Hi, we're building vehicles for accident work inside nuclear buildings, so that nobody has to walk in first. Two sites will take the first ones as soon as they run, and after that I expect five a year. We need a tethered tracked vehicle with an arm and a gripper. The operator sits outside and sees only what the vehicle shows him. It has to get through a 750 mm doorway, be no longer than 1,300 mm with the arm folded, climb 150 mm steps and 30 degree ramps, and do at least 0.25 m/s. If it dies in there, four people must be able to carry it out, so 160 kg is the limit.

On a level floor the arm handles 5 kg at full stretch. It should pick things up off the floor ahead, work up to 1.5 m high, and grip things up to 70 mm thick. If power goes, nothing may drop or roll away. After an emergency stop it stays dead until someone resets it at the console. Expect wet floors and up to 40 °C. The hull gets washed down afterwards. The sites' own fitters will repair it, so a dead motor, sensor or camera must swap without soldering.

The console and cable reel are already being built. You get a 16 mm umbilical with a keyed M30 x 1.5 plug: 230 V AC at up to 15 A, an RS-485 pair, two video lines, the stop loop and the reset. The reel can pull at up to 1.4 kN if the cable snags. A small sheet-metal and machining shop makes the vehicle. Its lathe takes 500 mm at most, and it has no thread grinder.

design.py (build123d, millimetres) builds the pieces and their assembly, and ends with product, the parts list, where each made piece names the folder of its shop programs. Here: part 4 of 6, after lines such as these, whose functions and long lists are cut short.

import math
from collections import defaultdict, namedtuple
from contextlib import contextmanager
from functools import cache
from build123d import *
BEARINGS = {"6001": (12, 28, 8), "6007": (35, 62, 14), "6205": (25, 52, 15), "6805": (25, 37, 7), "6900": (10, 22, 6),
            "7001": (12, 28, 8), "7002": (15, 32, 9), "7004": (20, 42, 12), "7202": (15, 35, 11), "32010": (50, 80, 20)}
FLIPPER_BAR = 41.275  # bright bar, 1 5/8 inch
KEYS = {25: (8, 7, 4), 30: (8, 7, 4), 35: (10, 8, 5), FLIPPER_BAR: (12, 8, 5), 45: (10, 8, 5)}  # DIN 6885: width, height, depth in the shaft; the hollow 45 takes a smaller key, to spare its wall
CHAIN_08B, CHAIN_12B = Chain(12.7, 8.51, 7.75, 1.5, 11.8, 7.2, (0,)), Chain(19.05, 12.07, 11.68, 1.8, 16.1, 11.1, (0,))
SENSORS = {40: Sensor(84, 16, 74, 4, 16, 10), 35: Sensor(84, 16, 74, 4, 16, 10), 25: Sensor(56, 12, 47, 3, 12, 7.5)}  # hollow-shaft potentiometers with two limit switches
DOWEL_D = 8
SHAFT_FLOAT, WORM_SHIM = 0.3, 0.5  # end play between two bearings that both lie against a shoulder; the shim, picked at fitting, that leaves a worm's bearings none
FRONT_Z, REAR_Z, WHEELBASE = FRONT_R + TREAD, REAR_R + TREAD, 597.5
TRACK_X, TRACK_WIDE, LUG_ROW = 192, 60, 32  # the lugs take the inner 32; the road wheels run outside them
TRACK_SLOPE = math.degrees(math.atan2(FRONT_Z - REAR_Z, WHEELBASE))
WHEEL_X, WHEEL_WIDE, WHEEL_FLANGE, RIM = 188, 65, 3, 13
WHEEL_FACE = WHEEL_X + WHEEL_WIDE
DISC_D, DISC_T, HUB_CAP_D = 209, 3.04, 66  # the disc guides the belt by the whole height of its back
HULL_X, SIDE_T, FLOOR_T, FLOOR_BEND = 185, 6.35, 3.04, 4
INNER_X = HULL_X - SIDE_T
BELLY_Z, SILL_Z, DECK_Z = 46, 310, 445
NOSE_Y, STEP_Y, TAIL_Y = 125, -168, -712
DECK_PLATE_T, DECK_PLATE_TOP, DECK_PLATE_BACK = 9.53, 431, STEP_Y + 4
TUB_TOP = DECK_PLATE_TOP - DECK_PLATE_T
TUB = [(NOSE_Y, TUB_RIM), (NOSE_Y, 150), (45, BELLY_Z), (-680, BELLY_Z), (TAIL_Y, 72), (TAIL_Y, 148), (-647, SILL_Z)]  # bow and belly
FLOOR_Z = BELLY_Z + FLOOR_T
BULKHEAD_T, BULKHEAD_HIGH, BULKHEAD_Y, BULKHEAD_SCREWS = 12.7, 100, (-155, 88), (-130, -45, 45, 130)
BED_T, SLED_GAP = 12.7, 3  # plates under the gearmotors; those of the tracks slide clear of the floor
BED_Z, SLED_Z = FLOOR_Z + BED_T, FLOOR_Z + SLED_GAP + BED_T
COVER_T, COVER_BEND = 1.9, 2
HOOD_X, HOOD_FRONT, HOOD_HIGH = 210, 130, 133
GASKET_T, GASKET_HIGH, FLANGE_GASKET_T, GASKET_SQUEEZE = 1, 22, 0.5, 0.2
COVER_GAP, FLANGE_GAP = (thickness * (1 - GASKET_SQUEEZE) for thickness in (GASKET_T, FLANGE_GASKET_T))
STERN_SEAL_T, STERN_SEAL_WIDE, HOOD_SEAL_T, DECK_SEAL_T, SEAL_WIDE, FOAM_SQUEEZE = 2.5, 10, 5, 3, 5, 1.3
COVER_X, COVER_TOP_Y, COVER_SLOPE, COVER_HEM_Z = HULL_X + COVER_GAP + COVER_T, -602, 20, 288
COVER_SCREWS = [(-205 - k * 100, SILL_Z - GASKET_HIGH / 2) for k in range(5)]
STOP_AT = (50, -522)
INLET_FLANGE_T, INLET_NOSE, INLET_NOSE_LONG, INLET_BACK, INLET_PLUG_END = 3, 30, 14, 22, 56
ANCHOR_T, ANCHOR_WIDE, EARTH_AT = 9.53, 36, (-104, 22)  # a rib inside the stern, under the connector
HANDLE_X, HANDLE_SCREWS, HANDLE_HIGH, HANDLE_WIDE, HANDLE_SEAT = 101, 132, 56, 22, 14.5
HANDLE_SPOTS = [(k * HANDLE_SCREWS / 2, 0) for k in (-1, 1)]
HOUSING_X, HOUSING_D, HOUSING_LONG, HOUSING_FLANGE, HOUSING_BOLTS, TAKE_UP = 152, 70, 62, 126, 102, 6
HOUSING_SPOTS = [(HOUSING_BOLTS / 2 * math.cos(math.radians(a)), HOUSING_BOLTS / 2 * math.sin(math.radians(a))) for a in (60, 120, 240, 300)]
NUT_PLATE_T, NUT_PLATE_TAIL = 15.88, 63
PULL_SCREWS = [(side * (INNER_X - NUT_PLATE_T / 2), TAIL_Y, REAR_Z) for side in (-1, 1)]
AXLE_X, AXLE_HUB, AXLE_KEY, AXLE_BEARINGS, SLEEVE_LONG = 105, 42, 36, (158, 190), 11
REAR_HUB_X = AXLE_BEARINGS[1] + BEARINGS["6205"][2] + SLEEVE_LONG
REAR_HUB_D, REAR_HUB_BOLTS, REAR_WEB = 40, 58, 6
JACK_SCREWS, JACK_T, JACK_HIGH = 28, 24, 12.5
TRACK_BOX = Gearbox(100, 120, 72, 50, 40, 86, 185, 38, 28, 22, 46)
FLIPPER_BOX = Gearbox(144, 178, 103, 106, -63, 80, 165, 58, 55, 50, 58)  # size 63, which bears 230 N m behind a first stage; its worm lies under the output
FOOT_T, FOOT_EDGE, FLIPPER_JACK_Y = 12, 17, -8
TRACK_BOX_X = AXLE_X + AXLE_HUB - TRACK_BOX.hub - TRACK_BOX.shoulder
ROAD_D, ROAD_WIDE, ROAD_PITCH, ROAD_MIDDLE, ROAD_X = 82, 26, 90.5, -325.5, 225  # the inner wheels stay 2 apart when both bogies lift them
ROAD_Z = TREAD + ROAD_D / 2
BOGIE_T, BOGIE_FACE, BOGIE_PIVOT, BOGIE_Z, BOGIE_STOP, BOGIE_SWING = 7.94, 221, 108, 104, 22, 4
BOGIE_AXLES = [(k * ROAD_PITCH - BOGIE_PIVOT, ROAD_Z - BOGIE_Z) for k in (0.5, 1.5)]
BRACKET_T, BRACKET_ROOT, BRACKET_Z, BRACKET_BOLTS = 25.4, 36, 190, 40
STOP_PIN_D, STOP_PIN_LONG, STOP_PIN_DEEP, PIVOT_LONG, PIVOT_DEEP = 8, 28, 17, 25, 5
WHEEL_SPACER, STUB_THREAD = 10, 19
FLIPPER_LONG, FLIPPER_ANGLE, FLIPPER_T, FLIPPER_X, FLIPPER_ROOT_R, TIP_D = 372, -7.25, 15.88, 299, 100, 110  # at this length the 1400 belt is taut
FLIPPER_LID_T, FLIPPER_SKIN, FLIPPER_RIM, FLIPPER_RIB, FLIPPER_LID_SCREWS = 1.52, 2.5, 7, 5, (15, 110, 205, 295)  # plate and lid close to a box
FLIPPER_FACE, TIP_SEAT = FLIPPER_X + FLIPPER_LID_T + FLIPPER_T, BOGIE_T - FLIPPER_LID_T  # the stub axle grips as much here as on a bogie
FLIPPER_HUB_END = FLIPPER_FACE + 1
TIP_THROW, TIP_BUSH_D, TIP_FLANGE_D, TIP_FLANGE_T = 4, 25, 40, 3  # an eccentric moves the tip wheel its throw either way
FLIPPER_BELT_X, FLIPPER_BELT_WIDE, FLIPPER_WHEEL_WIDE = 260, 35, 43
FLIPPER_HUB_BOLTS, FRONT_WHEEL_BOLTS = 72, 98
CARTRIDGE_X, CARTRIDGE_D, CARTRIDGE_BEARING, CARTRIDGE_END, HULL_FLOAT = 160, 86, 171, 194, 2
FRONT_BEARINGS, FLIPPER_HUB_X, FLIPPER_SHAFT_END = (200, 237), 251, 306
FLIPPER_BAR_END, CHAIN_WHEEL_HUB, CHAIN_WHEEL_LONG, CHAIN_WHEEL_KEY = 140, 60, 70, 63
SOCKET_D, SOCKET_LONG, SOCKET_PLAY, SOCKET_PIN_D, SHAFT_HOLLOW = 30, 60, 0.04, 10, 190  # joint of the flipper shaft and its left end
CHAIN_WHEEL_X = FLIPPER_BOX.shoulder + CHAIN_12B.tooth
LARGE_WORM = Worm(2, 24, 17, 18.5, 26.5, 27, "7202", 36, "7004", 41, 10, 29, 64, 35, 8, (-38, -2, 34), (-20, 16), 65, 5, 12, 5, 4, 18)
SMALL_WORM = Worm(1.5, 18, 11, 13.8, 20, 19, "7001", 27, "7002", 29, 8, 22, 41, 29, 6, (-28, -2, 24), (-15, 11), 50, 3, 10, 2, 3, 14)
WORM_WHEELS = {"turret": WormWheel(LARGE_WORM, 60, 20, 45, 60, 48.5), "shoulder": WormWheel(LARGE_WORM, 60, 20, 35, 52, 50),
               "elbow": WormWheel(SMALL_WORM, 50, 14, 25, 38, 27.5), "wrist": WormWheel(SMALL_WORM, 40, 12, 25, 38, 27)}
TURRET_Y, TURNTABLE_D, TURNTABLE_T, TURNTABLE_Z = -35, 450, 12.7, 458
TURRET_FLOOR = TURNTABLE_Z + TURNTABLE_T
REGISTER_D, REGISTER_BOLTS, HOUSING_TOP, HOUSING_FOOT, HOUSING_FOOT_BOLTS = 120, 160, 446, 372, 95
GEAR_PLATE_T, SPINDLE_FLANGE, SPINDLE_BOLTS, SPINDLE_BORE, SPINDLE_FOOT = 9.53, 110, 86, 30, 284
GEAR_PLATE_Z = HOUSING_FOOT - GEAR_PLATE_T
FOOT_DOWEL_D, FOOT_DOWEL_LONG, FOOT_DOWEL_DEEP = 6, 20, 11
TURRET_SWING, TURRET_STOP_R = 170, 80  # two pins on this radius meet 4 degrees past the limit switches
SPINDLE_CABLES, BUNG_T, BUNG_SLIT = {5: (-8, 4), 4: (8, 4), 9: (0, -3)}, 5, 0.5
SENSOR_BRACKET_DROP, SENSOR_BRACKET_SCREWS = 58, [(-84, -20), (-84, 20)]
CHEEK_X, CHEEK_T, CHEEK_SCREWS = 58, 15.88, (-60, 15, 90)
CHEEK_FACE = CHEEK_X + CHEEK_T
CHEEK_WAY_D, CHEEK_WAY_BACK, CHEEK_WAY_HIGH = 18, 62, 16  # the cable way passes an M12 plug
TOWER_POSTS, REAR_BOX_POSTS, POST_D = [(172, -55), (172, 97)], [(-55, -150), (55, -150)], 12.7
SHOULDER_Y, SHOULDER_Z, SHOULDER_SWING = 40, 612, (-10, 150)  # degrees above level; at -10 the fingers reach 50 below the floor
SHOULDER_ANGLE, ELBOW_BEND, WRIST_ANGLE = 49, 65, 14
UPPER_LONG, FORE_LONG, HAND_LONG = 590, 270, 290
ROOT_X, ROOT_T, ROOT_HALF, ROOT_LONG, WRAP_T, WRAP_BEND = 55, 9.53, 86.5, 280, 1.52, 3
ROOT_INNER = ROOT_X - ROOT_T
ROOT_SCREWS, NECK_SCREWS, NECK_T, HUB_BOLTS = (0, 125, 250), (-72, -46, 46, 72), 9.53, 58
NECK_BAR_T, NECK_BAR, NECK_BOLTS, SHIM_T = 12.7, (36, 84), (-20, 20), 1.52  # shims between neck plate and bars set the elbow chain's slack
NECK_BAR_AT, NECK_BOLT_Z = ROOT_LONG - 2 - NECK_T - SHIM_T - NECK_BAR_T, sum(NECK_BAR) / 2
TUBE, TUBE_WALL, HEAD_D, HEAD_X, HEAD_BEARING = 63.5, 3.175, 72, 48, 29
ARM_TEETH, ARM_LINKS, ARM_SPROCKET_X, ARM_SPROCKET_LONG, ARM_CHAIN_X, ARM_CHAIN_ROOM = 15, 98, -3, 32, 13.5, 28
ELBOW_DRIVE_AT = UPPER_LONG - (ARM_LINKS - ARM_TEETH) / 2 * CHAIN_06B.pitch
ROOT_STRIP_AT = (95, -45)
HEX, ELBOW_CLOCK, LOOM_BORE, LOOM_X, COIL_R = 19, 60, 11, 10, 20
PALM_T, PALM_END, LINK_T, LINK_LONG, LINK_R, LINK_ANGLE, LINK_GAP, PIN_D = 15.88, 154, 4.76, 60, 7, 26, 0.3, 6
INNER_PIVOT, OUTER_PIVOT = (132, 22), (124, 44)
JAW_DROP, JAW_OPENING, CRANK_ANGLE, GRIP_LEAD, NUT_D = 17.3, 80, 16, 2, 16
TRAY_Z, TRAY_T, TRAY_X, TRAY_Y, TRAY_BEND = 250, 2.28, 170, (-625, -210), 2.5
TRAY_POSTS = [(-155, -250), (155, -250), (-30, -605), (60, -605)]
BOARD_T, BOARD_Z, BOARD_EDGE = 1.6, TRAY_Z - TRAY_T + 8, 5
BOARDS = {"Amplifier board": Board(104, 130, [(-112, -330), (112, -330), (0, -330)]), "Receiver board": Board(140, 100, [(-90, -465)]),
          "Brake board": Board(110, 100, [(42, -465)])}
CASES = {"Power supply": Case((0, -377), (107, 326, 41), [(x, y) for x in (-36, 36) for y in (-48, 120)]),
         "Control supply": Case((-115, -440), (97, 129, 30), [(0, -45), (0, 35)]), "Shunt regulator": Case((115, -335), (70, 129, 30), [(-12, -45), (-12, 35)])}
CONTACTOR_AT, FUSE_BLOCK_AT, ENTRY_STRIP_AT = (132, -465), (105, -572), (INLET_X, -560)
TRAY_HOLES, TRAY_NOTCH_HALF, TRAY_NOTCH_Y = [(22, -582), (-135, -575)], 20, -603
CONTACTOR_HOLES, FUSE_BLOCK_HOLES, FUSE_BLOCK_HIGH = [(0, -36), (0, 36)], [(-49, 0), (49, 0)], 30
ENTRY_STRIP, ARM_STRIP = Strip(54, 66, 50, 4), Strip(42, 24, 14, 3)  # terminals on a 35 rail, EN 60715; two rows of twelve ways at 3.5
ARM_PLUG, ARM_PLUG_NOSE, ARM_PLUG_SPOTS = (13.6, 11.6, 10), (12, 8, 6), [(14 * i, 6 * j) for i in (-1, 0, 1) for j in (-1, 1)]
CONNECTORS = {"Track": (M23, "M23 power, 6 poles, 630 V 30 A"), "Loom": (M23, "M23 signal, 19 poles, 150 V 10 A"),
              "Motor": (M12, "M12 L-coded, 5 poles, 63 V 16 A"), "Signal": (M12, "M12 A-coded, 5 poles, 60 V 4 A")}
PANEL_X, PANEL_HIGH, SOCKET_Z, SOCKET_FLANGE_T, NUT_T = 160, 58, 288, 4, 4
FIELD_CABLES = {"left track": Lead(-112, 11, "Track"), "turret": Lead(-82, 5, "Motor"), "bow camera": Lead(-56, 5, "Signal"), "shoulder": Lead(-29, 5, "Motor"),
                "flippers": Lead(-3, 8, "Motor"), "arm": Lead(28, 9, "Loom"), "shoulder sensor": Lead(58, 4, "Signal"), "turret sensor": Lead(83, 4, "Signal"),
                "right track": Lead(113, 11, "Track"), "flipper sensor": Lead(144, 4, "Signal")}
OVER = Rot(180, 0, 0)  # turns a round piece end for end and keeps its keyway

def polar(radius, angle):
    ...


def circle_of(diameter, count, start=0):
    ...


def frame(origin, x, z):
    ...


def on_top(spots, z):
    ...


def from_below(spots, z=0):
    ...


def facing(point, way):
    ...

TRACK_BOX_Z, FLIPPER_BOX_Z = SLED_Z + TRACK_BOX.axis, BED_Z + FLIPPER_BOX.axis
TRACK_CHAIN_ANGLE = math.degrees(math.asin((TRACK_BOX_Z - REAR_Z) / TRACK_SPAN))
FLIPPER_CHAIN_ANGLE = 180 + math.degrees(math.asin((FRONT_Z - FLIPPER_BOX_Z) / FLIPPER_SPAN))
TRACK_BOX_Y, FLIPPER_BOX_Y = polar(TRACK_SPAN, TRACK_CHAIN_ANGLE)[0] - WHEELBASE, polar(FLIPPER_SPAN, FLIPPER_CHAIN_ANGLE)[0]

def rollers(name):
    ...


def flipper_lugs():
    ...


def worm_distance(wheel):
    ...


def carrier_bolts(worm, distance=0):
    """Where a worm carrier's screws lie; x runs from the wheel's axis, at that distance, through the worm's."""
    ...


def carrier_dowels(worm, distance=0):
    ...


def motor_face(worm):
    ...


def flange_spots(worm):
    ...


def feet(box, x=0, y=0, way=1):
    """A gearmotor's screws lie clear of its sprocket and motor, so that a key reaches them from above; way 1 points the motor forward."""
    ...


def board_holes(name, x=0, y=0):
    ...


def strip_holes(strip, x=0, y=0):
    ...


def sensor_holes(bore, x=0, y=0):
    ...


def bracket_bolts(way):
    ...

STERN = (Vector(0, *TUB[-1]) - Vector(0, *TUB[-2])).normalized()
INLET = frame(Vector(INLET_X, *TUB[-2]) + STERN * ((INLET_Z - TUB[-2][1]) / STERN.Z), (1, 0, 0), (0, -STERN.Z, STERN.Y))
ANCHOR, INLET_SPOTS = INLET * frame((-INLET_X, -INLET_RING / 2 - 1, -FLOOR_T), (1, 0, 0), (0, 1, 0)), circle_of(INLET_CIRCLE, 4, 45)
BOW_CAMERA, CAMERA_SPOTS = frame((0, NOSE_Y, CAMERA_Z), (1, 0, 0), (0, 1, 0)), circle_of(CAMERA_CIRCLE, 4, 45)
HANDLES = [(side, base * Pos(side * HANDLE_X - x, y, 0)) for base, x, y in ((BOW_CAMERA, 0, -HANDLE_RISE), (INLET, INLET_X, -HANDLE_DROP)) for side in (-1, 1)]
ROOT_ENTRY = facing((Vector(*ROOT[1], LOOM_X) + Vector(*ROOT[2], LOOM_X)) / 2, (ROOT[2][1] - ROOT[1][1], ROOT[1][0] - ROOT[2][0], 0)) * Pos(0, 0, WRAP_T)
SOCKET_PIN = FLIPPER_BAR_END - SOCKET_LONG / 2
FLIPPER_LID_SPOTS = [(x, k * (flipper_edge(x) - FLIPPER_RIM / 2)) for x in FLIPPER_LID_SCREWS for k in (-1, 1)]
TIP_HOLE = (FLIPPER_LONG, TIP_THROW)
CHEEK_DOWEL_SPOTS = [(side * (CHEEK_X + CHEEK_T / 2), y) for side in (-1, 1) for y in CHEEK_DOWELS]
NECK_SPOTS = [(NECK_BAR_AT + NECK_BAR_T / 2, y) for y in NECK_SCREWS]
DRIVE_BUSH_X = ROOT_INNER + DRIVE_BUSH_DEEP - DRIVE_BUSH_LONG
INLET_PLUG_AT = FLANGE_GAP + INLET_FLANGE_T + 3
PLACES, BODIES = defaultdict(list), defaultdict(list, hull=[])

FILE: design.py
JOINS, JOINTS, COUPLES, LOOPS, STOPS, DRIVES, CABLES, ORDER = ([] for _ in range(8))
BENCH = [ORDER]
UP, DOWN, RIGHT, FORWARD = Vector(0, 0, 1), Vector(0, 0, -1), Vector(1, 0, 0), Vector(0, 1, 0)
SIDES = {"left": -1, "right": 1}


def numbers(vector):
    return [round(v, 4) for v in vector]


def along(at):
    return at.z_axis.direction


def last(piece, back=0):
    """The name of the copy of this piece that was placed last."""
    return f"{piece}-{len(PLACES[piece]) - back}"


def place(piece, body, at):
    PLACES[piece].append(at)
    BODIES[body].append(last(piece))
    return last(piece)


def step(copies, way=None, travel=40):
    """way: the side that the copies come from, or a list of moves from their place outward."""
    move = {} if way is None else {"path": [numbers(v) for v in way]} if isinstance(way, list) else {"from": numbers(way), "travel": travel}
    BENCH[-1].append({"put": copies, **move} if BENCH[-1] else {"put": copies})


def put(piece, body, at, way=None, travel=40, on=None, by="press"):
    """Fits one copy, from its own +z unless a way is given, and joins it to the last copy of the piece that it goes on."""
    mate = on and last(on)
    step([place(piece, body, at)], along(at) if way is None else way, travel)
    if on:
        JOINS.append([last(piece), mate, by])


def screws(kind, m, length, body, places, further=5):
    step([place(f"{kind} M{m}x{length}", body, at) for at in places], along(places[0]), length + further)


def sealed_screws(kind, m, length, places):
    """Where a clearance hole passes through the hull's wall."""
    step([place(f"Bonded seal M{m}", "hull", at) for at in places], along(places[0]), 10)
    screws(kind, m, length, "hull", [at_z(at, 1) for at in places])


@contextmanager
def group(name, way, travel=100):
    """What is fitted inside is built on the bench first, and then goes in as one."""
    BENCH.append([])
    yield
    ORDER.append({"group": name, "steps": BENCH.pop()})
    step([f"@{name}"], way, travel)


def hinge(name, on, at, axis=RIGHT, **more):
    JOINTS.append({"name": name, "type": "hinge", "on": on, "moves": name, "at": numbers(at.position), "axis": numbers(axis), **more})


def drive(joint, motor, rated, peak, speed, brake=False):
    """The peak is what the current limit of the axis's bridge lets through. The turret has no brake yet and relies on its worm, as the grip does on its screw."""
    DRIVES.append({"joint": joint, "by": [last(motor), last(f"{motor} shaft")], "rated": rated, "peak": peak, "speed": speed, "brake": brake})


def bearing(name, at, inner, outer, way, travel=40, shaft=None, seat=None):
    """inner, outer: the bodies of its rings; shaft, seat: the pieces that they are pressed on and in."""
    step([place(f"Bearing {name} inner", inner, at), place(f"Bearing {name} outer", outer, at)], way, travel)
    seated(name, 1, shaft, seat)


def seated(name, count, shaft=None, seat=None):
    JOINS.extend([last(f"Bearing {name} {ring}", k), last(piece), "press"] for k in range(count) for ring, piece in (("inner", shaft), ("outer", seat)) if piece)


def key(d, length, body, at, shaft):
    width, _, depth = KEYS[d]
    put(f"Key {width}x{length}", body, at * frame((d / 2 - depth, 0, 0), (0, 0, 1), (1, 0, 0)), travel=12, on=shaft)


def dowels(d, length, body, places, seat):
    step(pins := [place(f"Dowel {d}x{length}", body, at) for at in places], along(places[0]), length + 5)
    JOINS.extend([pin, last(seat), "press"] for pin in pins)


def spring_pin(d, length, body, at, *seats):
    """Driven in along the x of the frame, whose origin is the pin's middle."""
    put(f"Spring pin {d}x{length}", body, at * facing((-length / 2, 0, 0), (1, 0, 0)), travel=length + 5)
    JOINS.extend([last(f"Spring pin {d}x{length}"), last(seat), "press"] for seat in seats)


def end_bolt(washer, body, at, length=20):
    put(washer, body, at, travel=15)
    screws("Hex bolt", 10, length, body, [at * Pos(0, 0, 5)])


def fasten(m, length, body, at, spots, head_z, sheet):
    """Screws into a tapped plate, or with nuts behind a thin sheet."""
    screws("Cap screw", m, length + 4 * sheet, body, [at * p for p in on_top(spots, head_z)])
    if sheet:
        step([place(f"Nyloc nut M{m}", body, at * p) for p in from_below(spots, -TRAY_T)], -along(at), 12)


def sensor(bore, at, fixed, moving, shaft, travel=40, sheet=False):
    size = SENSORS[bore]
    step([place(f"Sensor {bore}", fixed, at), place(f"Sensor {bore} rotor", moving, at)], along(at), travel)
    fasten(size.screw, size.screw_length, fixed, at, sensor_holes(bore), size.seat, sheet)
    JOINS.append([last(f"Sensor {bore} rotor"), last(shaft), "press"])


def terminal_strip(name, strip, body, at, sheet=False):
    put(name, body, at)
    fasten(strip.screw, 8, body, at, strip_holes(strip), 4, sheet)
    if strip is ARM_STRIP:
        step(plugs := [place("Arm plug", body, at * p) for p in on_top(ARM_PLUG_SPOTS, strip.high)], along(at), 12)
        JOINS.extend([each, last(name), "press"] for each in plugs)


def wound(piece, body, at):
    BENCH[-1].append({"put": [place(piece, body, at)], "in_place": "wound"})


def across(side, y, z, angle=0, base=Location()):
    """A frame on a transverse axis: z points to that side from the middle, x at an angle above forward."""
    return base * frame((0, y, z), (0, *polar(1, angle)), (side, 0, 0))


def at_z(at, z):
    return at * Pos(0, 0, z)

def worm_stage(name, body, base, mesh, wheel_at, follows, sense, bolt_length):
    """Worm, bearings and motor go into the carrier, which is then dowelled to its base at the mesh's centre distance; the teeth run in worm-gear grease.
    mesh: the wheel's middle, x toward the worm, z away from the base."""
    wheel, worm, rotor, motor = WORM_WHEELS[name], WORM_WHEELS[name].worm, f"{name} worm", f"{name.capitalize()} motor"
    size = "Large" if worm is LARGE_WORM else "Small"
    tooth = (mesh.inverse() * wheel_at).x_axis.direction
    axis = mesh * Pos(worm_distance(wheel), 0, 0) * Rot(90, 0, 0)
    spin = axis * Rot(0, 0, 180 + wheel.teeth * math.degrees(math.atan2(tooth.Y, tooth.X)))
    face, foot = -motor_face(worm), mesh * Pos(worm_distance(wheel), 0, -worm.half)
    with group(f"{name} drive", [mesh.x_axis.direction * 30, FORWARD * 260 if name == "shoulder" else along(mesh) * 90]):
        put(f"{size} worm carrier", body, foot)
        put(f"{size} worm shim", body, at_z(axis, worm.tail_at + BEARINGS[worm.tail][2]), -along(axis), 120)
        with group(f"{name} worm and motor", -along(axis), 120):
            put(f"{size} worm", rotor, spin)
            bearing(worm.tail, at_z(spin, worm.tail_at), rotor, body, along(axis), 20, f"{size} worm", f"{size} worm carrier")
            bearing(worm.head, at_z(spin, face + worm.spigot), rotor, body, -along(axis), 20, f"{size} worm")
            with group(f"{name} motor and pin", -along(axis), 40):
                step([place(motor, body, at_z(axis, face)), place(f"{motor} shaft", rotor, at_z(spin, face))])
                spring_pin(worm.pin, worm.pin_long, rotor, at_z(spin, face + worm.spigot + worm.pin), f"{motor} shaft")
        screws("Cap screw", worm.flange_screw, worm.flange_length, body, [axis * p for p in from_below(flange_spots(worm), face - 5)])
    dowels(DOWEL_D, worm.dowel_long, body, [foot * p for p in on_top(carrier_dowels(worm), 2 * worm.half - worm.dowel_long)], base)
    screws("Cap screw", worm.bolt, bolt_length, body, [foot * p for p in on_top(carrier_bolts(worm), 2 * worm.half - worm.bolt)])
    hinge(rotor, body, axis, along(axis))
    COUPLES.append({"follows": rotor, "drive": follows, "ratio": sense * wheel.teeth, "between": [last(f"{size} worm"), last(f"{name.capitalize()} wheel")]})


def roller(name, piece, spacer, body, face, wheel_z, way):
    """A wheel on two bearings and a stub axle. face: where its spacer lies on the carrier, z toward the wheel."""
    wide, out = BEARINGS["6001"][2], along(face)
    with group(name, way, 70):
        put(piece, name, at_z(face, wheel_z))
        for k in (1, 0):
            bearing("6001", at_z(face, WHEEL_SPACER + k * wide), body, name, -out, 30, seat=piece)
        put("Bore circlip 28", name, at_z(face, WHEEL_SPACER) * OVER, travel=15, on=piece, by="snap")
        put("Stub axle", body, at_z(face, WHEEL_SPACER + 2 * wide), travel=65)
        seated("6001", 2, "Stub axle")
        put(spacer, body, face, -out)


def stub_nut(body, at):
    put("Washer M10", body, at, travel=20)
    put("Nyloc nut M10", body, at_z(at, 2), travel=20)


def gearmotor(name, box, sprocket, body, side, x, y, z, way, angle):
    """A worm gearmotor on its bed. way 1 points the motor forward and the sprocket's teeth outward, -1 turns both round."""
    shaft, end, foot = Pos(x, 0, 0) * across(side, y, z, angle), box.shoulder + box.hub, z - box.axis + FOOT_T
    with group(f"{body} unit", [UP * 450] if way > 0 else [UP * 138, FORWARD * -145, UP * 300]):
        step([place(name, "hull", Pos(x, 0, 0) * across(way, y, z, 90 - 90 * way)), place(f"{name} shaft", body, shaft)])
        key(25, box.key, body, at_z(shaft, box.shoulder + box.hub / 2), f"{name} shaft")
        put(sprocket, body, at_z(shaft, end) * OVER if way > 0 else at_z(shaft, box.shoulder), along(shaft), 55)
        end_bolt("Small end washer", body, at_z(shaft, end))
    step([place("Washer M10", "hull", at) for at in on_top(feet(box, x, y, way), foot)], UP, 10)
    screws("Cap screw", 10, 25, "hull", on_top(feet(box, x, y, way), foot + 2))
    hinge(body, "hull", shaft)


def flipper_jack():
    """A locked screw that pushes the flippers' gearmotor back against its chain's pull."""
    block, length = frame((0, FLIPPER_JACK_Y, BED_Z), FORWARD, UP), 80
    axis = lambda ahead: block * frame((ahead, 0, JACK_HIGH), (0, 1, 0), (1, 0, 0))
    with group("flipper chain jack", UP, 400):
        put("Jack block", "hull", block)
        put("Thin nut M10", "hull", axis(10), travel=10)
        screws("Hex bolt", 10, length, "hull", [axis(FLIPPER_BOX_Y + FLIPPER_BOX.long / 2 + length - FLIPPER_JACK_Y)])
    screws("Cap screw", 6, 30, "hull", [block * Pos(0, k * JACK_SCREWS / 2, JACK_T) for k in (-1, 1)])


SIDE_PLATES = {-1: "Left side plate", 1: "Side plate"}


def weld_tub():
    put("Floor", "hull", Location())
    for side, wall_plate in SIDE_PLATES.items():
        put(wall_plate, "hull", at_z(across(1, 0, 0), side * INNER_X), RIGHT * side, on="Floor", by="weld")  # TIG
    put("Camera ring", "hull", at_z(BOW_CAMERA, -FLOOR_T) * OVER, on="Floor", by="weld")
    for side, at in HANDLES:
        put("Handle strip", "hull", at_z(at, -FLOOR_T) * OVER, [along(at) * -80, UP * 250], on="Floor", by="weld")  # clear of the stern's lean
        JOINS.append([last("Handle strip"), last(SIDE_PLATES[side]), "weld"])
    put("Flipper motor bed", "hull", Pos(0, 0, FLOOR_Z), travel=400, on="Floor", by="weld")
    put("Inlet ring", "hull", at_z(INLET, -FLOOR_T) * OVER, on="Floor", by="weld")
    put("Anchor bar", "hull", ANCHOR, [along(INLET) * -60, UP * 250], on="Floor", by="weld")
    JOINS.extend([last(member), last(wall_plate), "weld"] for member in ("Flipper motor bed", "Anchor bar") for wall_plate in SIDE_PLATES.values())
    for y in BULKHEAD_Y:
        put("Bulkhead", "hull", frame((0, y + BULKHEAD_T / 2, TUB_TOP), (1, 0, 0), (0, -1, 0)), UP, 120)
        JOINS.extend([last("Bulkhead"), last(wall_plate), "weld"] for wall_plate in SIDE_PLATES.values())


def fit_handles():
    for _, at in HANDLES:
        put("Handle", "hull", at)
        screws("Cap screw", 8, 25, "hull", [at * p for p in on_top(HANDLE_SPOTS, HANDLE_SEAT)])


def fit_rear_axle(name, side):
    body, out = f"{name} track", RIGHT * side
    seat, axle = across(side, -WHEELBASE, REAR_Z), across(side, -WHEELBASE, REAR_Z, TRACK_SLOPE)
    with group(f"{name} sled", [UP * 10, FORWARD * 35, UP * 350]):
        put("Nut plate", "hull", at_z(across(1, -WHEELBASE, REAR_Z), INNER_X - NUT_PLATE_T if side > 0 else -INNER_X))
        put("Track motor bed", "hull", Pos(0, 0, SLED_Z - BED_T) if side > 0 else Pos(0, 0, SLED_Z) * Rot(0, 180, 0), -out, on="Nut plate", by="weld")  # TIG
    with group(f"{name} rear axle", out, 120):
        put("Axle housing", "hull", at_z(seat, HOUSING_X))
        put("Axle gasket", "hull", at_z(seat, HULL_X), -out)
        with group(f"{name} axle and bearings", -out, 130):
            put("Rear axle", body, at_z(axle, AXLE_X + 0.5))
            for x, way in zip(AXLE_BEARINGS, (-out, out)):
                bearing("6205", at_z(axle, x), body, "hull", way, 70, "Rear axle", "Axle housing")
        put("Bore circlip 52", "hull", at_z(axle, AXLE_BEARINGS[0]) * OVER, travel=50, on="Axle housing", by="snap")
        put("Lip seal 32", "hull", at_z(axle, HOUSING_X + HOUSING_LONG - 7), travel=50, on="Axle housing")
        put("Axle sleeve", body, at_z(axle, REAR_HUB_X - SLEEVE_LONG), travel=55)
        put("Axle sleeve", body, at_z(axle, AXLE_BEARINGS[0]) * OVER, travel=45)
        key(25, AXLE_KEY, body, at_z(axle, AXLE_X + AXLE_HUB / 2), "Rear axle")
        key(25, 32, body, at_z(axle, WHEEL_FACE - 18.5), "Rear axle")
    sealed_screws("Cap screw", 8, 70, [facing(PULL_SCREWS[side > 0], -FORWARD)])  # draws axle, chain and gearmotor back as one, and so tensions the track
    sealed_screws("Cap screw", 8, 35, [seat * p for p in on_top(HOUSING_SPOTS, HULL_X + FLANGE_GAP + 12)])
    put("Axle sprocket", body, at_z(axle, AXLE_X + AXLE_HUB) * OVER, [out * -50, UP * 60, FORWARD * 40, UP * 300])
    end_bolt("Small end washer", body, at_z(axle, AXLE_X) * OVER)
    with group(f"{name} rear wheel", out, 80):
        put("Rear wheel", body, at_z(axle, WHEEL_X))
        put("Rear hub", body, at_z(axle, REAR_HUB_X), -out, 70)
        screws("Sunk screw", 6, 16, body, [axle * p for p in on_top(circle_of(REAR_HUB_BOLTS, 6, 30), WHEEL_FACE)])
    hinge(body, "hull", axle)


def fit_bogie_brackets(side):
    for way in (1, -1):
        root = at_z(across(side, ROAD_MIDDLE + way * BRACKET_ROOT, BRACKET_Z, 90 - 90 * side), HULL_X)
        piece = "Bogie bracket A" if way == side else "Bogie bracket B"
        put(piece, "hull", root)
        sealed_screws("Cap screw", 8, 20, [root * p for p in from_below(bracket_bolts(way * side), -SIDE_T)])
        put("Stop pin", "hull", at_z(across(side, ROAD_MIDDLE + way * BOGIE_PIVOT, BOGIE_Z + BOGIE_STOP), HULL_X + BRACKET_T - STOP_PIN_DEEP), on=piece)
        STOP_PINS[side, way] = last("Stop pin")


def fit_bogies(name, side):
    for end, way in (("front", 1), ("rear", -1)):
        body, y, out = f"{name} {end} bogie", ROAD_MIDDLE + way * BOGIE_PIVOT, RIGHT * side
        pivot = across(side, y, BOGIE_Z)
        with group(body, out):
            put("Bogie", body, frame((side * (BOGIE_FACE - BOGIE_T / 2) - way * BOGIE_T / 2, y, BOGIE_Z), (0, way, 0), (way, 0, 0)))
            put("Bogie bush", body, at_z(pivot, BOGIE_FACE - BOGIE_T), -out, on="Bogie")
            put("Locknut M17", body, at_z(pivot, BOGIE_FACE), travel=20)
            for which, (offset, _) in zip(("inner", "outer"), BOGIE_AXLES):
                wheel, face = f"{name} {end} {which} road wheel", at_z(across(side, y + way * offset, ROAD_Z), BOGIE_FACE)
                roller(wheel, "Road wheel", "Wheel spacer", body, face, ROAD_X - BOGIE_FACE, out)
                stub_nut(body, at_z(face, -BOGIE_T) * OVER)
                hinge(wheel, body, face)
        put("Shoulder screw", "hull", at_z(pivot, HULL_X + BRACKET_T - PIVOT_DEEP + PIVOT_LONG), travel=50)
        JOINTS.insert(0, {"name": body, "type": "hinge", "on": "hull", "moves": body, "at": numbers(at_z(pivot, BOGIE_FACE).position), "axis": numbers(RIGHT),
                          "range": [-BOGIE_SWING, BOGIE_SWING], "holds_by": "load"})
        STOPS.extend({"joint": body, "at": k * BOGIE_SWING, "between": [last("Bogie"), STOP_PINS[side, way]]} for k in (-1, 1))


FLIPPER_ENDS = {-1: "Flipper shaft end", 1: "Flipper shaft"}


def fit_flipper_shaft():
    """The shaft is threaded through its chain wheel inside the hull, and a housing slides onto each end."""
    shaft = across(1, 0, FRONT_Z, FLIPPER_ANGLE)
    wheel = at_z(shaft, CHAIN_WHEEL_X) * OVER
    put("Flipper chain wheel", "flippers", wheel, [UP * 100, FORWARD * -30, UP * 300])
    with group("flipper shaft", RIGHT, 520):
        put("Flipper shaft", "flippers", shaft)
        put("Flipper shaft end", "flippers", across(-1, 0, FRONT_Z, FLIPPER_ANGLE), travel=SOCKET_LONG + 10, on="Flipper shaft", by="glue")
        spring_pin(SOCKET_PIN_D, 40, "flippers", at_z(shaft, -SOCKET_PIN), "Flipper shaft", "Flipper shaft end")
        key(FLIPPER_BAR, CHAIN_WHEEL_KEY, "flippers", at_z(shaft, CHAIN_WHEEL_X - CHAIN_WHEEL_LONG / 2), "Flipper shaft")
    for name, side in reversed(SIDES.items()):
        out, seat, end = RIGHT * side, across(side, 0, FRONT_Z), across(side, 0, FRONT_Z, FLIPPER_ANGLE)
        housing, sleeve = "Flipper housing" if side > 0 else "Floating housing", at_z(end, CARTRIDGE_BEARING + BEARINGS["6007"][2])
        if side < 0:
            bearing("6007", at_z(end, CARTRIDGE_BEARING), "flippers", "hull", out, 150, FLIPPER_ENDS[side])
        with group(f"{name} flipper housing", out, 180):
            put(housing, "hull", at_z(seat, CARTRIDGE_X))
            put("Flipper gasket", "hull", at_z(seat, HULL_X), -out)
            put("Lip seal 42", "hull", at_z(end, CARTRIDGE_END - 7), on=housing)
            if side > 0:
                bearing("6007", at_z(end, CARTRIDGE_BEARING), "flippers", "hull", -out, 40, FLIPPER_ENDS[side], housing)
                put("Bore circlip 62", "hull", at_z(end, CARTRIDGE_BEARING) * OVER, on=housing, by="snap")
                sensor(40, at_z(seat, CARTRIDGE_X) * OVER, "hull", "flippers", "Flipper shaft")
        screws("Cap screw", 6, 16, "hull", [seat * p for p in on_top(circle_of(HOUSING_BOLTS, 4, 45), CARTRIDGE_END)])
        put("Seal sleeve", "flippers", sleeve, travel=130)
    screws("Set screw", 8, 10, "flippers", [wheel * facing((0, -FLIPPER_BAR / 2 - 10, CHAIN_WHEEL_LONG / 2), (0, -1, 0))])
    wound("Flipper chain", "hull", at_z(across(1, 0, FRONT_Z, FLIPPER_CHAIN_ANGLE), CHAIN_WHEEL_X - CHAIN_12B.tooth / 2))
    hinge("flippers", "hull", at_z(shaft, -CARTRIDGE_BEARING), range=[-45 - FLIPPER_ANGLE, 90 - FLIPPER_ANGLE])
    COUPLES.append({"follows": "flipper motor", "drive": "flippers", "between": [last("Long motor sprocket"), last("Flipper chain wheel")], "belt": last("Flipper chain")})
    drive("flippers", "Flipper motor", 330, 420, 10, brake=True)  # lifting the nose takes 290 with the payload at full reach


def fit_track_and_flipper(name, side):
    out, body, wide = RIGHT * side, f"{name} front wheel", BEARINGS["6007"][2]
    wheel, shaft = across(side, 0, FRONT_Z, TRACK_SLOPE), across(side, 0, FRONT_Z, FLIPPER_ANGLE)
    rear, copy = across(side, -WHEELBASE, REAR_Z, TRACK_SLOPE), 1 + (side > 0)
    with group(body, out, 130):
        put("Front wheel", body, at_z(wheel, WHEEL_X))
        bearing("6007", at_z(wheel, FRONT_BEARINGS[0]), "flippers", body, out, 60, seat="Front wheel")
        put("Front spacer", "flippers", at_z(wheel, FRONT_BEARINGS[0] + wide), travel=50)
        bearing("6007", at_z(wheel, FRONT_BEARINGS[1]), "flippers", body, out, 30, seat="Front wheel")
    JOINS.extend([last("Bearing 6007 inner", k), last(FLIPPER_ENDS[side]), "press"] for k in (0, 1))
    put("Track", "hull", at_z(rear, TRACK_X), travel=130)
    put("Wheel disc", f"{name} track", at_z(rear, WHEEL_FACE))
    put("Hub cap", f"{name} track", at_z(rear, WHEEL_FACE + DISC_T))
    screws("Sunk screw", 10, 25, f"{name} track", [at_z(rear, WHEEL_FACE + DISC_T + 8)])
    fit_bogies(name, side)
    key(30, 45, "flippers", at_z(shaft, FLIPPER_SHAFT_END - 27), FLIPPER_ENDS[side])
    sprocket = at_z(across(side, 0, FRONT_Z, TRACK_SLOPE + 120), WHEEL_FACE)
    put("Flipper sprocket", body, sprocket, travel=70)
    screws("Cap screw", 6, 20, body, [sprocket * p for p in on_top(circle_of(FRONT_WHEEL_BOLTS, 6), 10)])
    put("Flipper hub", "flippers", at_z(shaft, FLIPPER_HUB_X), travel=70)
    end_bolt("Large end washer", "flippers", at_z(shaft, FLIPPER_HUB_END), 30)
    tip, seat = shaft * Pos(FLIPPER_LONG, 0, FLIPPER_X) * Rot(0, 0, flipper_lugs()[1]) * OVER, FLIPPER_X + FLIPPER_LID_T + TIP_SEAT
    wound("Flipper track", "flippers", at_z(shaft, FLIPPER_BELT_X))
    roller(f"{name} tip wheel", "Tip wheel", "Tip spacer", "flippers", tip, 1, [shaft.x_axis.direction * -80, out * 70])
    with group(f"{name} flipper box", out, 40):
        put("Flipper plate", "flippers", at_z(shaft, FLIPPER_X + FLIPPER_LID_T))
        put("Flipper lid", "flippers", at_z(shaft, FLIPPER_X), -out, on="Flipper plate", by="glue")
        screws("Button screw", 3, 6, "flippers", [shaft * p for p in from_below(FLIPPER_LID_SPOTS, FLIPPER_X)])
    screws("Sunk screw", 6, 25, "flippers", [shaft * p for p in on_top(circle_of(FLIPPER_HUB_BOLTS, 6), FLIPPER_FACE)])
    put("Tip eccentric", "flippers", shaft * Pos(*TIP_HOLE, seat))
    stub_nut("flippers", shaft * Pos(FLIPPER_LONG, 0, seat + TIP_FLANGE_T))
    hinge(body, "hull", at_z(wheel, WHEEL_FACE))
    hinge(f"{name} tip wheel", "flippers", tip)
    COUPLES.append({"follows": body, "drive": f"{name} track", "between": [last("Front wheel"), f"Rear wheel-{copy}"], "belt": last("Track")})
    COUPLES.append({"follows": f"{name} tip wheel", "drive": body, "between": [last("Tip wheel"), last("Flipper sprocket")], "belt": last("Flipper track")})


def fit_hull_drives():
    chain_x = AXLE_X + AXLE_HUB - CHAIN_08B.tooth / 2
    gearmotor("Flipper motor", FLIPPER_BOX, "Long motor sprocket", "flipper motor", 1, 0, FLIPPER_BOX_Y, FLIPPER_BOX_Z, -1, FLIPPER_CHAIN_ANGLE + rollers("flipper")[1])
    for copy, (name, side) in enumerate(SIDES.items(), 1):
        gearmotor("Track motor", TRACK_BOX, "Motor sprocket", f"{name} track motor", side, side * TRACK_BOX_X, TRACK_BOX_Y, TRACK_BOX_Z, 1, TRACK_CHAIN_ANGLE + rollers("track")[1])
        wound("Track chain", "hull", at_z(across(1, -WHEELBASE, REAR_Z, TRACK_CHAIN_ANGLE), side * chain_x))
        COUPLES.append({"follows": f"{name} track motor", "drive": f"{name} track", "between": [last("Motor sprocket"), f"Axle sprocket-{copy}"], "belt": last("Track chain")})
        drive(f"{name} track", "Track motor", 70, 140, 180, brake=True)
    flipper_jack()


def socket_at(lead):
    return frame((lead.x, TRAY_Y[1], SOCKET_Z), (1, 0, 0), (0, 1, 0))


def fit_electrics():
    step([place("Tray post", "hull", at) for at in on_top(TRAY_POSTS, FLOOR_Z)], UP, 300)
    sealed_screws("Button screw", 5, 12, from_below(TRAY_POSTS, BELLY_Z))
    put("Inlet gasket", "hull", INLET, travel=10)
    put("Inlet", "hull", at_z(INLET, FLANGE_GAP))
    screws("Button screw", 4, 12, "hull", [INLET * p for p in on_top(INLET_SPOTS, FLANGE_GAP + INLET_FLANGE_T)])
    put("Umbilical plug", "hull", at_z(INLET, INLET_PLUG_AT))
    put("Camera gasket", "hull", BOW_CAMERA, travel=10)
    put("Bow camera", "hull", at_z(BOW_CAMERA, FLANGE_GAP), travel=120)
    screws("Button screw", 4, 12, "hull", [BOW_CAMERA * p for p in on_top(CAMERA_SPOTS, FLANGE_GAP + 4)])
    put("Earth lug", "hull", EARTH, travel=10)  # on a spot that is masked from the paint
    put("Washer M6", "hull", at_z(EARTH, 1), travel=10)
    screws("Cap screw", 6, 12, "hull", [at_z(EARTH, 2.6)])
    under = TRAY_Z - TRAY_T
    with group("electrics tray", UP, 220):
        put("Tray", "hull", Pos(0, 0, TRAY_Z))
        holes = [p for name, board in BOARDS.items() for at in board.at for p in board_holes(name, *at)]
        step(standoffs := [place("Standoff", "hull", at) for at in on_top(holes, under)], DOWN, 15)
        JOINS.extend([standoff, last("Tray"), "press"] for standoff in standoffs)
        step(grommets := [place("Tray grommet", "hull", at) for at in on_top(TRAY_HOLES, TRAY_Z)], UP, 15)
        JOINS.extend([grommet, last("Tray"), "snap"] for grommet in grommets)
        for name, case in CASES.items():
            put(name, "hull", Pos(*case.at, under), DOWN)
            screws("Button screw", 4, 8, "hull", [Pos(*case.at) * p for p in on_top(case.screws, TRAY_Z)])
        terminal_strip("Entry terminal strip", ENTRY_STRIP, "hull", Pos(*ENTRY_STRIP_AT, TRAY_Z), sheet=True)
        for lead in FIELD_CABLES.values():
            put(f"{lead.connector} socket", "hull", socket_at(lead), travel=25)
            put(f"Socket nut M{CONNECTORS[lead.connector][0].back}", "hull", at_z(socket_at(lead), -TRAY_T) * OVER, travel=20)
        for name, at, spots in (("Contactor", CONTACTOR_AT, CONTACTOR_HOLES), ("Fuse block", FUSE_BLOCK_AT, FUSE_BLOCK_HOLES)):
            put(name, "hull", Pos(*at, TRAY_Z))
            fasten(4, 8, "hull", Pos(*at, TRAY_Z), spots, 4, sheet=True)
        step([place(name, "hull", Pos(*at, BOARD_Z)) for name, board in BOARDS.items() for at in board.at], UP)
        screws("Cap screw", 3, 6, "hull", on_top(holes, BOARD_Z + BOARD_T))
    screws("Button screw", 5, 12, "hull", on_top(TRAY_POSTS, TRAY_Z))
    step([place(f"{lead.connector} plug", "hull", at_z(socket_at(lead), SOCKET_FLANGE_T + 1)) for lead in FIELD_CABLES.values()], [FORWARD * 80, UP * 200])


TURRET = Pos(0, TURRET_Y, 0)
UPPER = TURRET * Pos(0, SHOULDER_Y, SHOULDER_Z) * Rot(SHOULDER_ANGLE, 0, 0)
FORE = UPPER * Pos(0, UPPER_LONG, 0) * Rot(-ELBOW_BEND, 0, 0)
HAND = FORE * Pos(0, FORE_LONG, 0) * Rot(WRIST_ANGLE, 0, 0)
ROLL = HAND * frame((0, 0, 0), (0, 0, 1), (0, 1, 0))  # z along the hand, x up
GEAR_FACE = TURRET * frame((0, 0, GEAR_PLATE_Z), (0, -1, 0), (0, 0, -1))
EARTH = ANCHOR * Pos(EARTH_AT) * Rot(0, 0, 180)
STOP_PINS = {}


def fit_turret_bearing():
    wheel, flange_top = WORM_WHEELS["turret"], DECK_Z - COVER_T
    nut_z = HOUSING_FOOT - wheel.long
    with group("turret deck", UP, 200):
        put("Deck plate", "hull", at_z(TURRET, TUB_TOP))
        put("Tub seal", "hull", Pos(0, DECK_PLATE_BACK, TUB_TOP - DECK_SEAL_T), DOWN, 15, on="Deck plate", by="glue")
        put("Turret housing", "hull", at_z(TURRET, HOUSING_FOOT), travel=80)
        screws("Sunk screw", 8, 20, "hull", [TURRET * p for p in on_top(circle_of(REGISTER_BOLTS, 8, 22.5), flange_top)])
        bearing("32010", at_z(TURRET, HOUSING_TOP - BEARINGS["32010"][2]), "turret", "hull", UP, seat="Turret housing")
        put("Turret spindle", "turret", at_z(TURRET, SPINDLE_FOOT), travel=180)
        bearing("32010", at_z(TURRET, HOUSING_FOOT), "turret", "hull", DOWN, 110, seat="Turret housing")
        seated("32010", 2, "Turret spindle")
        dowels(DOWEL_D, 24, "hull", [TURRET * Pos(0, TURRET_STOP_R, DECK_PLATE_TOP)], "Turret housing")
        dowels(FOOT_DOWEL_D, FOOT_DOWEL_LONG, "hull", [TURRET * p for p in from_below(circle_of(HOUSING_FOOT_BOLTS, 2), HOUSING_FOOT + FOOT_DOWEL_DEEP)], "Turret housing")
        put("Gear plate", "hull", at_z(GEAR_FACE, -GEAR_PLATE_T), travel=100)
        screws("Cap screw", 6, 20, "hull", [GEAR_FACE * Pos(p) for p in circle_of(HOUSING_FOOT_BOLTS, 4, 45)])
        key(45, 36, "turret", at_z(TURRET, nut_z + 25), "Turret spindle")
        wheel_at = at_z(TURRET, nut_z + wheel.face / 2)
        put("Turret wheel", "turret", wheel_at, DOWN, 100)
        put("Locknut M45", "turret", at_z(TURRET, nut_z) * OVER)
        worm_stage("turret", "hull", "Gear plate", at_z(GEAR_FACE, LARGE_WORM.half), wheel_at, "turret", -1, 60)
        with group("turret sensor", DOWN, 90):
            put("Sensor bracket", "hull", GEAR_FACE)
            sensor(35, at_z(GEAR_FACE, SENSOR_BRACKET_DROP + TRAY_T), "hull", "turret", "Turret spindle", sheet=True)
        screws("Cap screw", 4, 10, "hull", [GEAR_FACE * p for p in on_top(SENSOR_BRACKET_SCREWS, TRAY_T)])
    screws("Cap screw", 6, 20, "hull", on_top([(x, y) for x in BULKHEAD_SCREWS for y in BULKHEAD_Y], DECK_PLATE_TOP))
    put("Deck seal", "hull", frame((0, DECK_PLATE_BACK, DECK_Z - HOOD_HIGH), (1, 0, 0), (0, -1, 0)), travel=15, on="Deck plate", by="glue")
    put("Hood", "hull", at_z(TURRET, DECK_Z), travel=160)
    screws("Button screw", 5, 12, "hull", [TURRET * p for p in on_top(circle_of(REGISTER_BOLTS, 4, 45), DECK_Z)])
    put("V-ring", "turret", at_z(TURRET, DECK_Z), on="Turret spindle")
    put("Loom bung", "turret", at_z(TURRET, TURNTABLE_Z + 5), on="Turret spindle")
    hinge("turret", "hull", at_z(TURRET, HOUSING_TOP), UP, range=[-TURRET_SWING, TURRET_SWING])
    drive("turret", "Turret motor", 50, 100, 20)


def close_hull():
    for side, wall_plate in SIDE_PLATES.items():
        put("Cover gasket", "hull", at_z(across(1, 0, 0), HULL_X if side > 0 else -HULL_X - GASKET_T), RIGHT * side, 10)
        JOINS.append([last("Cover gasket"), last(wall_plate), "glue"])
    put("Hood seal", "hull", frame((0, STEP_Y, SILL_Z), (1, 0, 0), (0, -1, 0)), travel=15, on="Hood", by="glue")
    put("Stern seal", "hull", frame(Vector(0, *TUB[-1]) - STERN * (STERN_SEAL_WIDE / 2 + 1), (1, 0, 0), along(INLET)), travel=15, on="Floor", by="glue")
    with group("rear cover", UP, 200):
        put("Rear cover", "hull", Pos(0, 0, DECK_Z))
        put("Stop button", "hull", Pos(*STOP_AT, DECK_Z), travel=55)
        put("Stop button nut", "hull", Pos(*STOP_AT, DECK_Z - COVER_T) * OVER, travel=55)
    for side in SIDES.values():
        screws("Button screw", 5, 10, "hull", [facing((side * COVER_X, y, z), (side, 0, 0)) for y, z in COVER_SCREWS])


def fit_turntable():
    posts = [(side * x, y) for side in SIDES.values() for x, y in TOWER_POSTS]
    with group("turntable", UP):
        put("Turntable", "turret", at_z(TURRET, TURNTABLE_Z))
        dowels(DOWEL_D, 22, "turret", [TURRET * Pos(0, -TURRET_STOP_R, TURRET_FLOOR) * OVER], "Turntable")
        dowels(FOOT_DOWEL_D, FOOT_DOWEL_LONG, "turret", [TURRET * p for p in on_top(CHEEK_DOWEL_SPOTS, TURRET_FLOOR - FOOT_DOWEL_DEEP)], "Turntable")
        for name, side in SIDES.items():
            put(f"{name.capitalize()} cheek", "turret", at_z(across(side, SHOULDER_Y, SHOULDER_Z, -90, TURRET), CHEEK_X), UP)
            put("Cheek bung", "turret", at_z(across(side, SHOULDER_Y - CHEEK_WAY_BACK, TURRET_FLOOR + CHEEK_WAY_HIGH, 90, TURRET), CHEEK_FACE - BUNG_T), travel=15, on=f"{name.capitalize()} cheek")
            screws("Sunk screw", 8, 30, "turret", [TURRET * p for p in from_below([(side * (CHEEK_X + CHEEK_T / 2), y) for y in CHEEK_SCREWS], TURNTABLE_Z)])
        step([place("Tower post", "turret", TURRET * p) for p in on_top(posts, TURRET_FLOOR)] + [place("Rear box post", "turret", TURRET * p) for p in on_top(REAR_BOX_POSTS, TURRET_FLOOR)], UP)
        screws("Sunk screw", 5, 20, "turret", [TURRET * p for p in from_below(posts + REAR_BOX_POSTS, TURNTABLE_Z)])
    step([place("Washer M8", "turret", TURRET * p) for p in on_top(circle_of(SPINDLE_BOLTS, 6), TURRET_FLOOR)], UP, 10)
    screws("Cap screw", 8, 25, "turret", [TURRET * p for p in on_top(circle_of(SPINDLE_BOLTS, 6), TURRET_FLOOR + 1.6)])

def build_upper_arm():
    body, ahead, up = "shoulder", UPPER.y_axis.direction, along(UPPER)
    left, right = at_z(across(1, 0, 0, 0, UPPER), -ROOT_X), at_z(across(-1, 0, 0, 0, UPPER), -ROOT_X)
    tube, elbow = UPPER * frame((0, ROOT_LONG - 2, 0), (1, 0, 0), (0, 1, 0)), across(1, 0, 0, ELBOW_CLOCK, FORE)
    put("Neck plate", body, at_z(tube, -NECK_T))
    put("Arm tube", body, tube, on="Neck plate", by="weld")  # TIG
    put("Elbow head", body, across(1, UPPER_LONG, 0, 180, UPPER), ahead, on="Arm tube", by="weld")
    with group("elbow shaft", -RIGHT, 130):
        put("Elbow shaft", "elbow", elbow)
        key(25, 28, "elbow", at_z(elbow, ARM_SPROCKET_X + ARM_SPROCKET_LONG / 2), "Elbow shaft")
        put("Arm sprocket", "elbow", at_z(elbow, ARM_SPROCKET_X), travel=70)
        bearing("6205", at_z(elbow, HEAD_BEARING), "elbow", body, RIGHT, 40, "Elbow shaft", "Elbow head")
        bearing("6205", at_z(elbow, -HEAD_BEARING) * OVER, "elbow", body, -RIGHT, 40, "Elbow shaft", "Elbow head")
    put("Bore circlip 52", body, at_z(elbow, -HEAD_BEARING - BEARINGS["6205"][2]) * OVER, on="Elbow head", by="snap")
    for name, turn in (("front", 0), ("back", 180)):
        bar = at_z(tube, -NECK_T - SHIM_T - NECK_BAR_T) * Rot(0, 0, turn)
        with group(f"{name} neck bar", -ahead):
            put("Neck bar", body, bar)
            dowels(DOWEL_D, 24, body, [bar * Pos(0, NECK_BOLT_Z, 0)], "Neck bar")
            put("Neck shim", body, at_z(bar, NECK_BAR_T), bar.y_axis.direction, 60)
        screws("Button screw", 6, 25, body, [tube * Rot(0, 0, turn) * Pos(x, NECK_BOLT_Z, 0) for x in NECK_BOLTS])
    put("Left root plate", body, left, -RIGHT)
    screws("Sunk screw", 5, 20, body, [left * p for p in from_below(NECK_SPOTS)])
    put("Shoulder hub", body, across(1, 0, 0, 0, UPPER))
    screws("Sunk screw", 5, 16, body, [left * p for p in from_below(circle_of(HUB_BOLTS, 6, 30))])
    terminal_strip("Arm terminal strip", ARM_STRIP, body, left * Pos(*ROOT_STRIP_AT, ROOT_T))
    shaft, wheel = across(1, ELBOW_DRIVE_AT, 0, 180 + rollers("elbow")[1], UPPER), WORM_WHEELS["elbow"]
    wheel_at = at_z(shaft, ARM_SPROCKET_X - wheel.long + wheel.face / 2)
    put("Elbow drive bush", body, at_z(shaft, -DRIVE_BUSH_X) * OVER, RIGHT, 20, on="Left root plate")
    with group("elbow drive shaft", RIGHT, 120):
        put("Elbow drive shaft", "elbow drive", shaft)
        key(25, 56, "elbow drive", at_z(shaft, ARM_SPROCKET_X + (ARM_SPROCKET_LONG - wheel.long) / 2), "Elbow drive shaft")
        step([place(part, "elbow drive", wheel_at) for part in ("Elbow wheel", "Elbow wheel hub")], RIGHT, 90)
        put("Arm sprocket", "elbow drive", at_z(shaft, ARM_SPROCKET_X), travel=60)
        put("Shaft circlip 25", "elbow drive", at_z(shaft, ARM_SPROCKET_X + ARM_SPROCKET_LONG), on="Elbow drive shaft", by="snap")
    worm_stage("elbow", body, "Left root plate", at_z(across(1, ELBOW_DRIVE_AT, 0, 90, UPPER), SMALL_WORM.half - ROOT_INNER), wheel_at, "elbow drive", 1, 45)
    wound("Elbow chain", body, at_z(across(1, UPPER_LONG, 0, 180, UPPER), ARM_CHAIN_X))
    with group("right root plate", RIGHT, 80):
        put("Right root plate", body, right)
        put("Elbow drive bush", body, at_z(shaft, DRIVE_BUSH_X + SHAFT_FLOAT), -RIGHT, 20, on="Right root plate")
        sensor(25, right * Pos(ELBOW_DRIVE_AT, 0, ROOT_T), body, "elbow drive", "Elbow drive shaft")
    screws("Sunk screw", 5, 20, body, [right * p for p in from_below(NECK_SPOTS)])
    screws("Sunk screw", 5, 16, body, [right * p for p in from_below(circle_of(HUB_BOLTS, 6, 30))])
    wrap = across(1, 0, 0, 0, UPPER)
    put("Root back cover", body, wrap, up)
    put("Root front cover", body, across(-1, 0, 0, 0, UPPER), -up)
    put("Arm grommet", body, wrap * ROOT_ENTRY, travel=15, on="Root back cover", by="snap")
    for k in (-1, 1):
        screws("Button screw", 3, 6, body, [UPPER * facing((side * (ROOT_X - ROOT_T / 2), a, k * (ROOT_HALF + WRAP_T)), (0, 0, k)) for a in ROOT_SCREWS for side in (-1, 1)])
    hinge("elbow", body, FORE, range=[ELBOW_BEND - 140, ELBOW_BEND], after={"wrist": -50})  # the hand's tail must be turned away only for the last 17 degrees
    hinge("elbow drive", body, shaft)
    COUPLES.append({"follows": "elbow drive", "drive": "elbow", "between": [last("Arm sprocket"), last("Arm sprocket", 1)], "belt": last("Elbow chain")})
    drive("elbow", "Elbow motor", 50, 100, 20, brake=True)


def nut_travel(link_angle):
    """How far the grip nut stands ahead of the inner pivots."""
    return INNER_PIVOT[1] * math.tan(math.radians(link_angle - CRANK_ANGLE))


def link_angle(opening):
    return math.degrees(math.asin((opening / 2 + JAW_DROP - INNER_PIVOT[1]) / LINK_LONG))
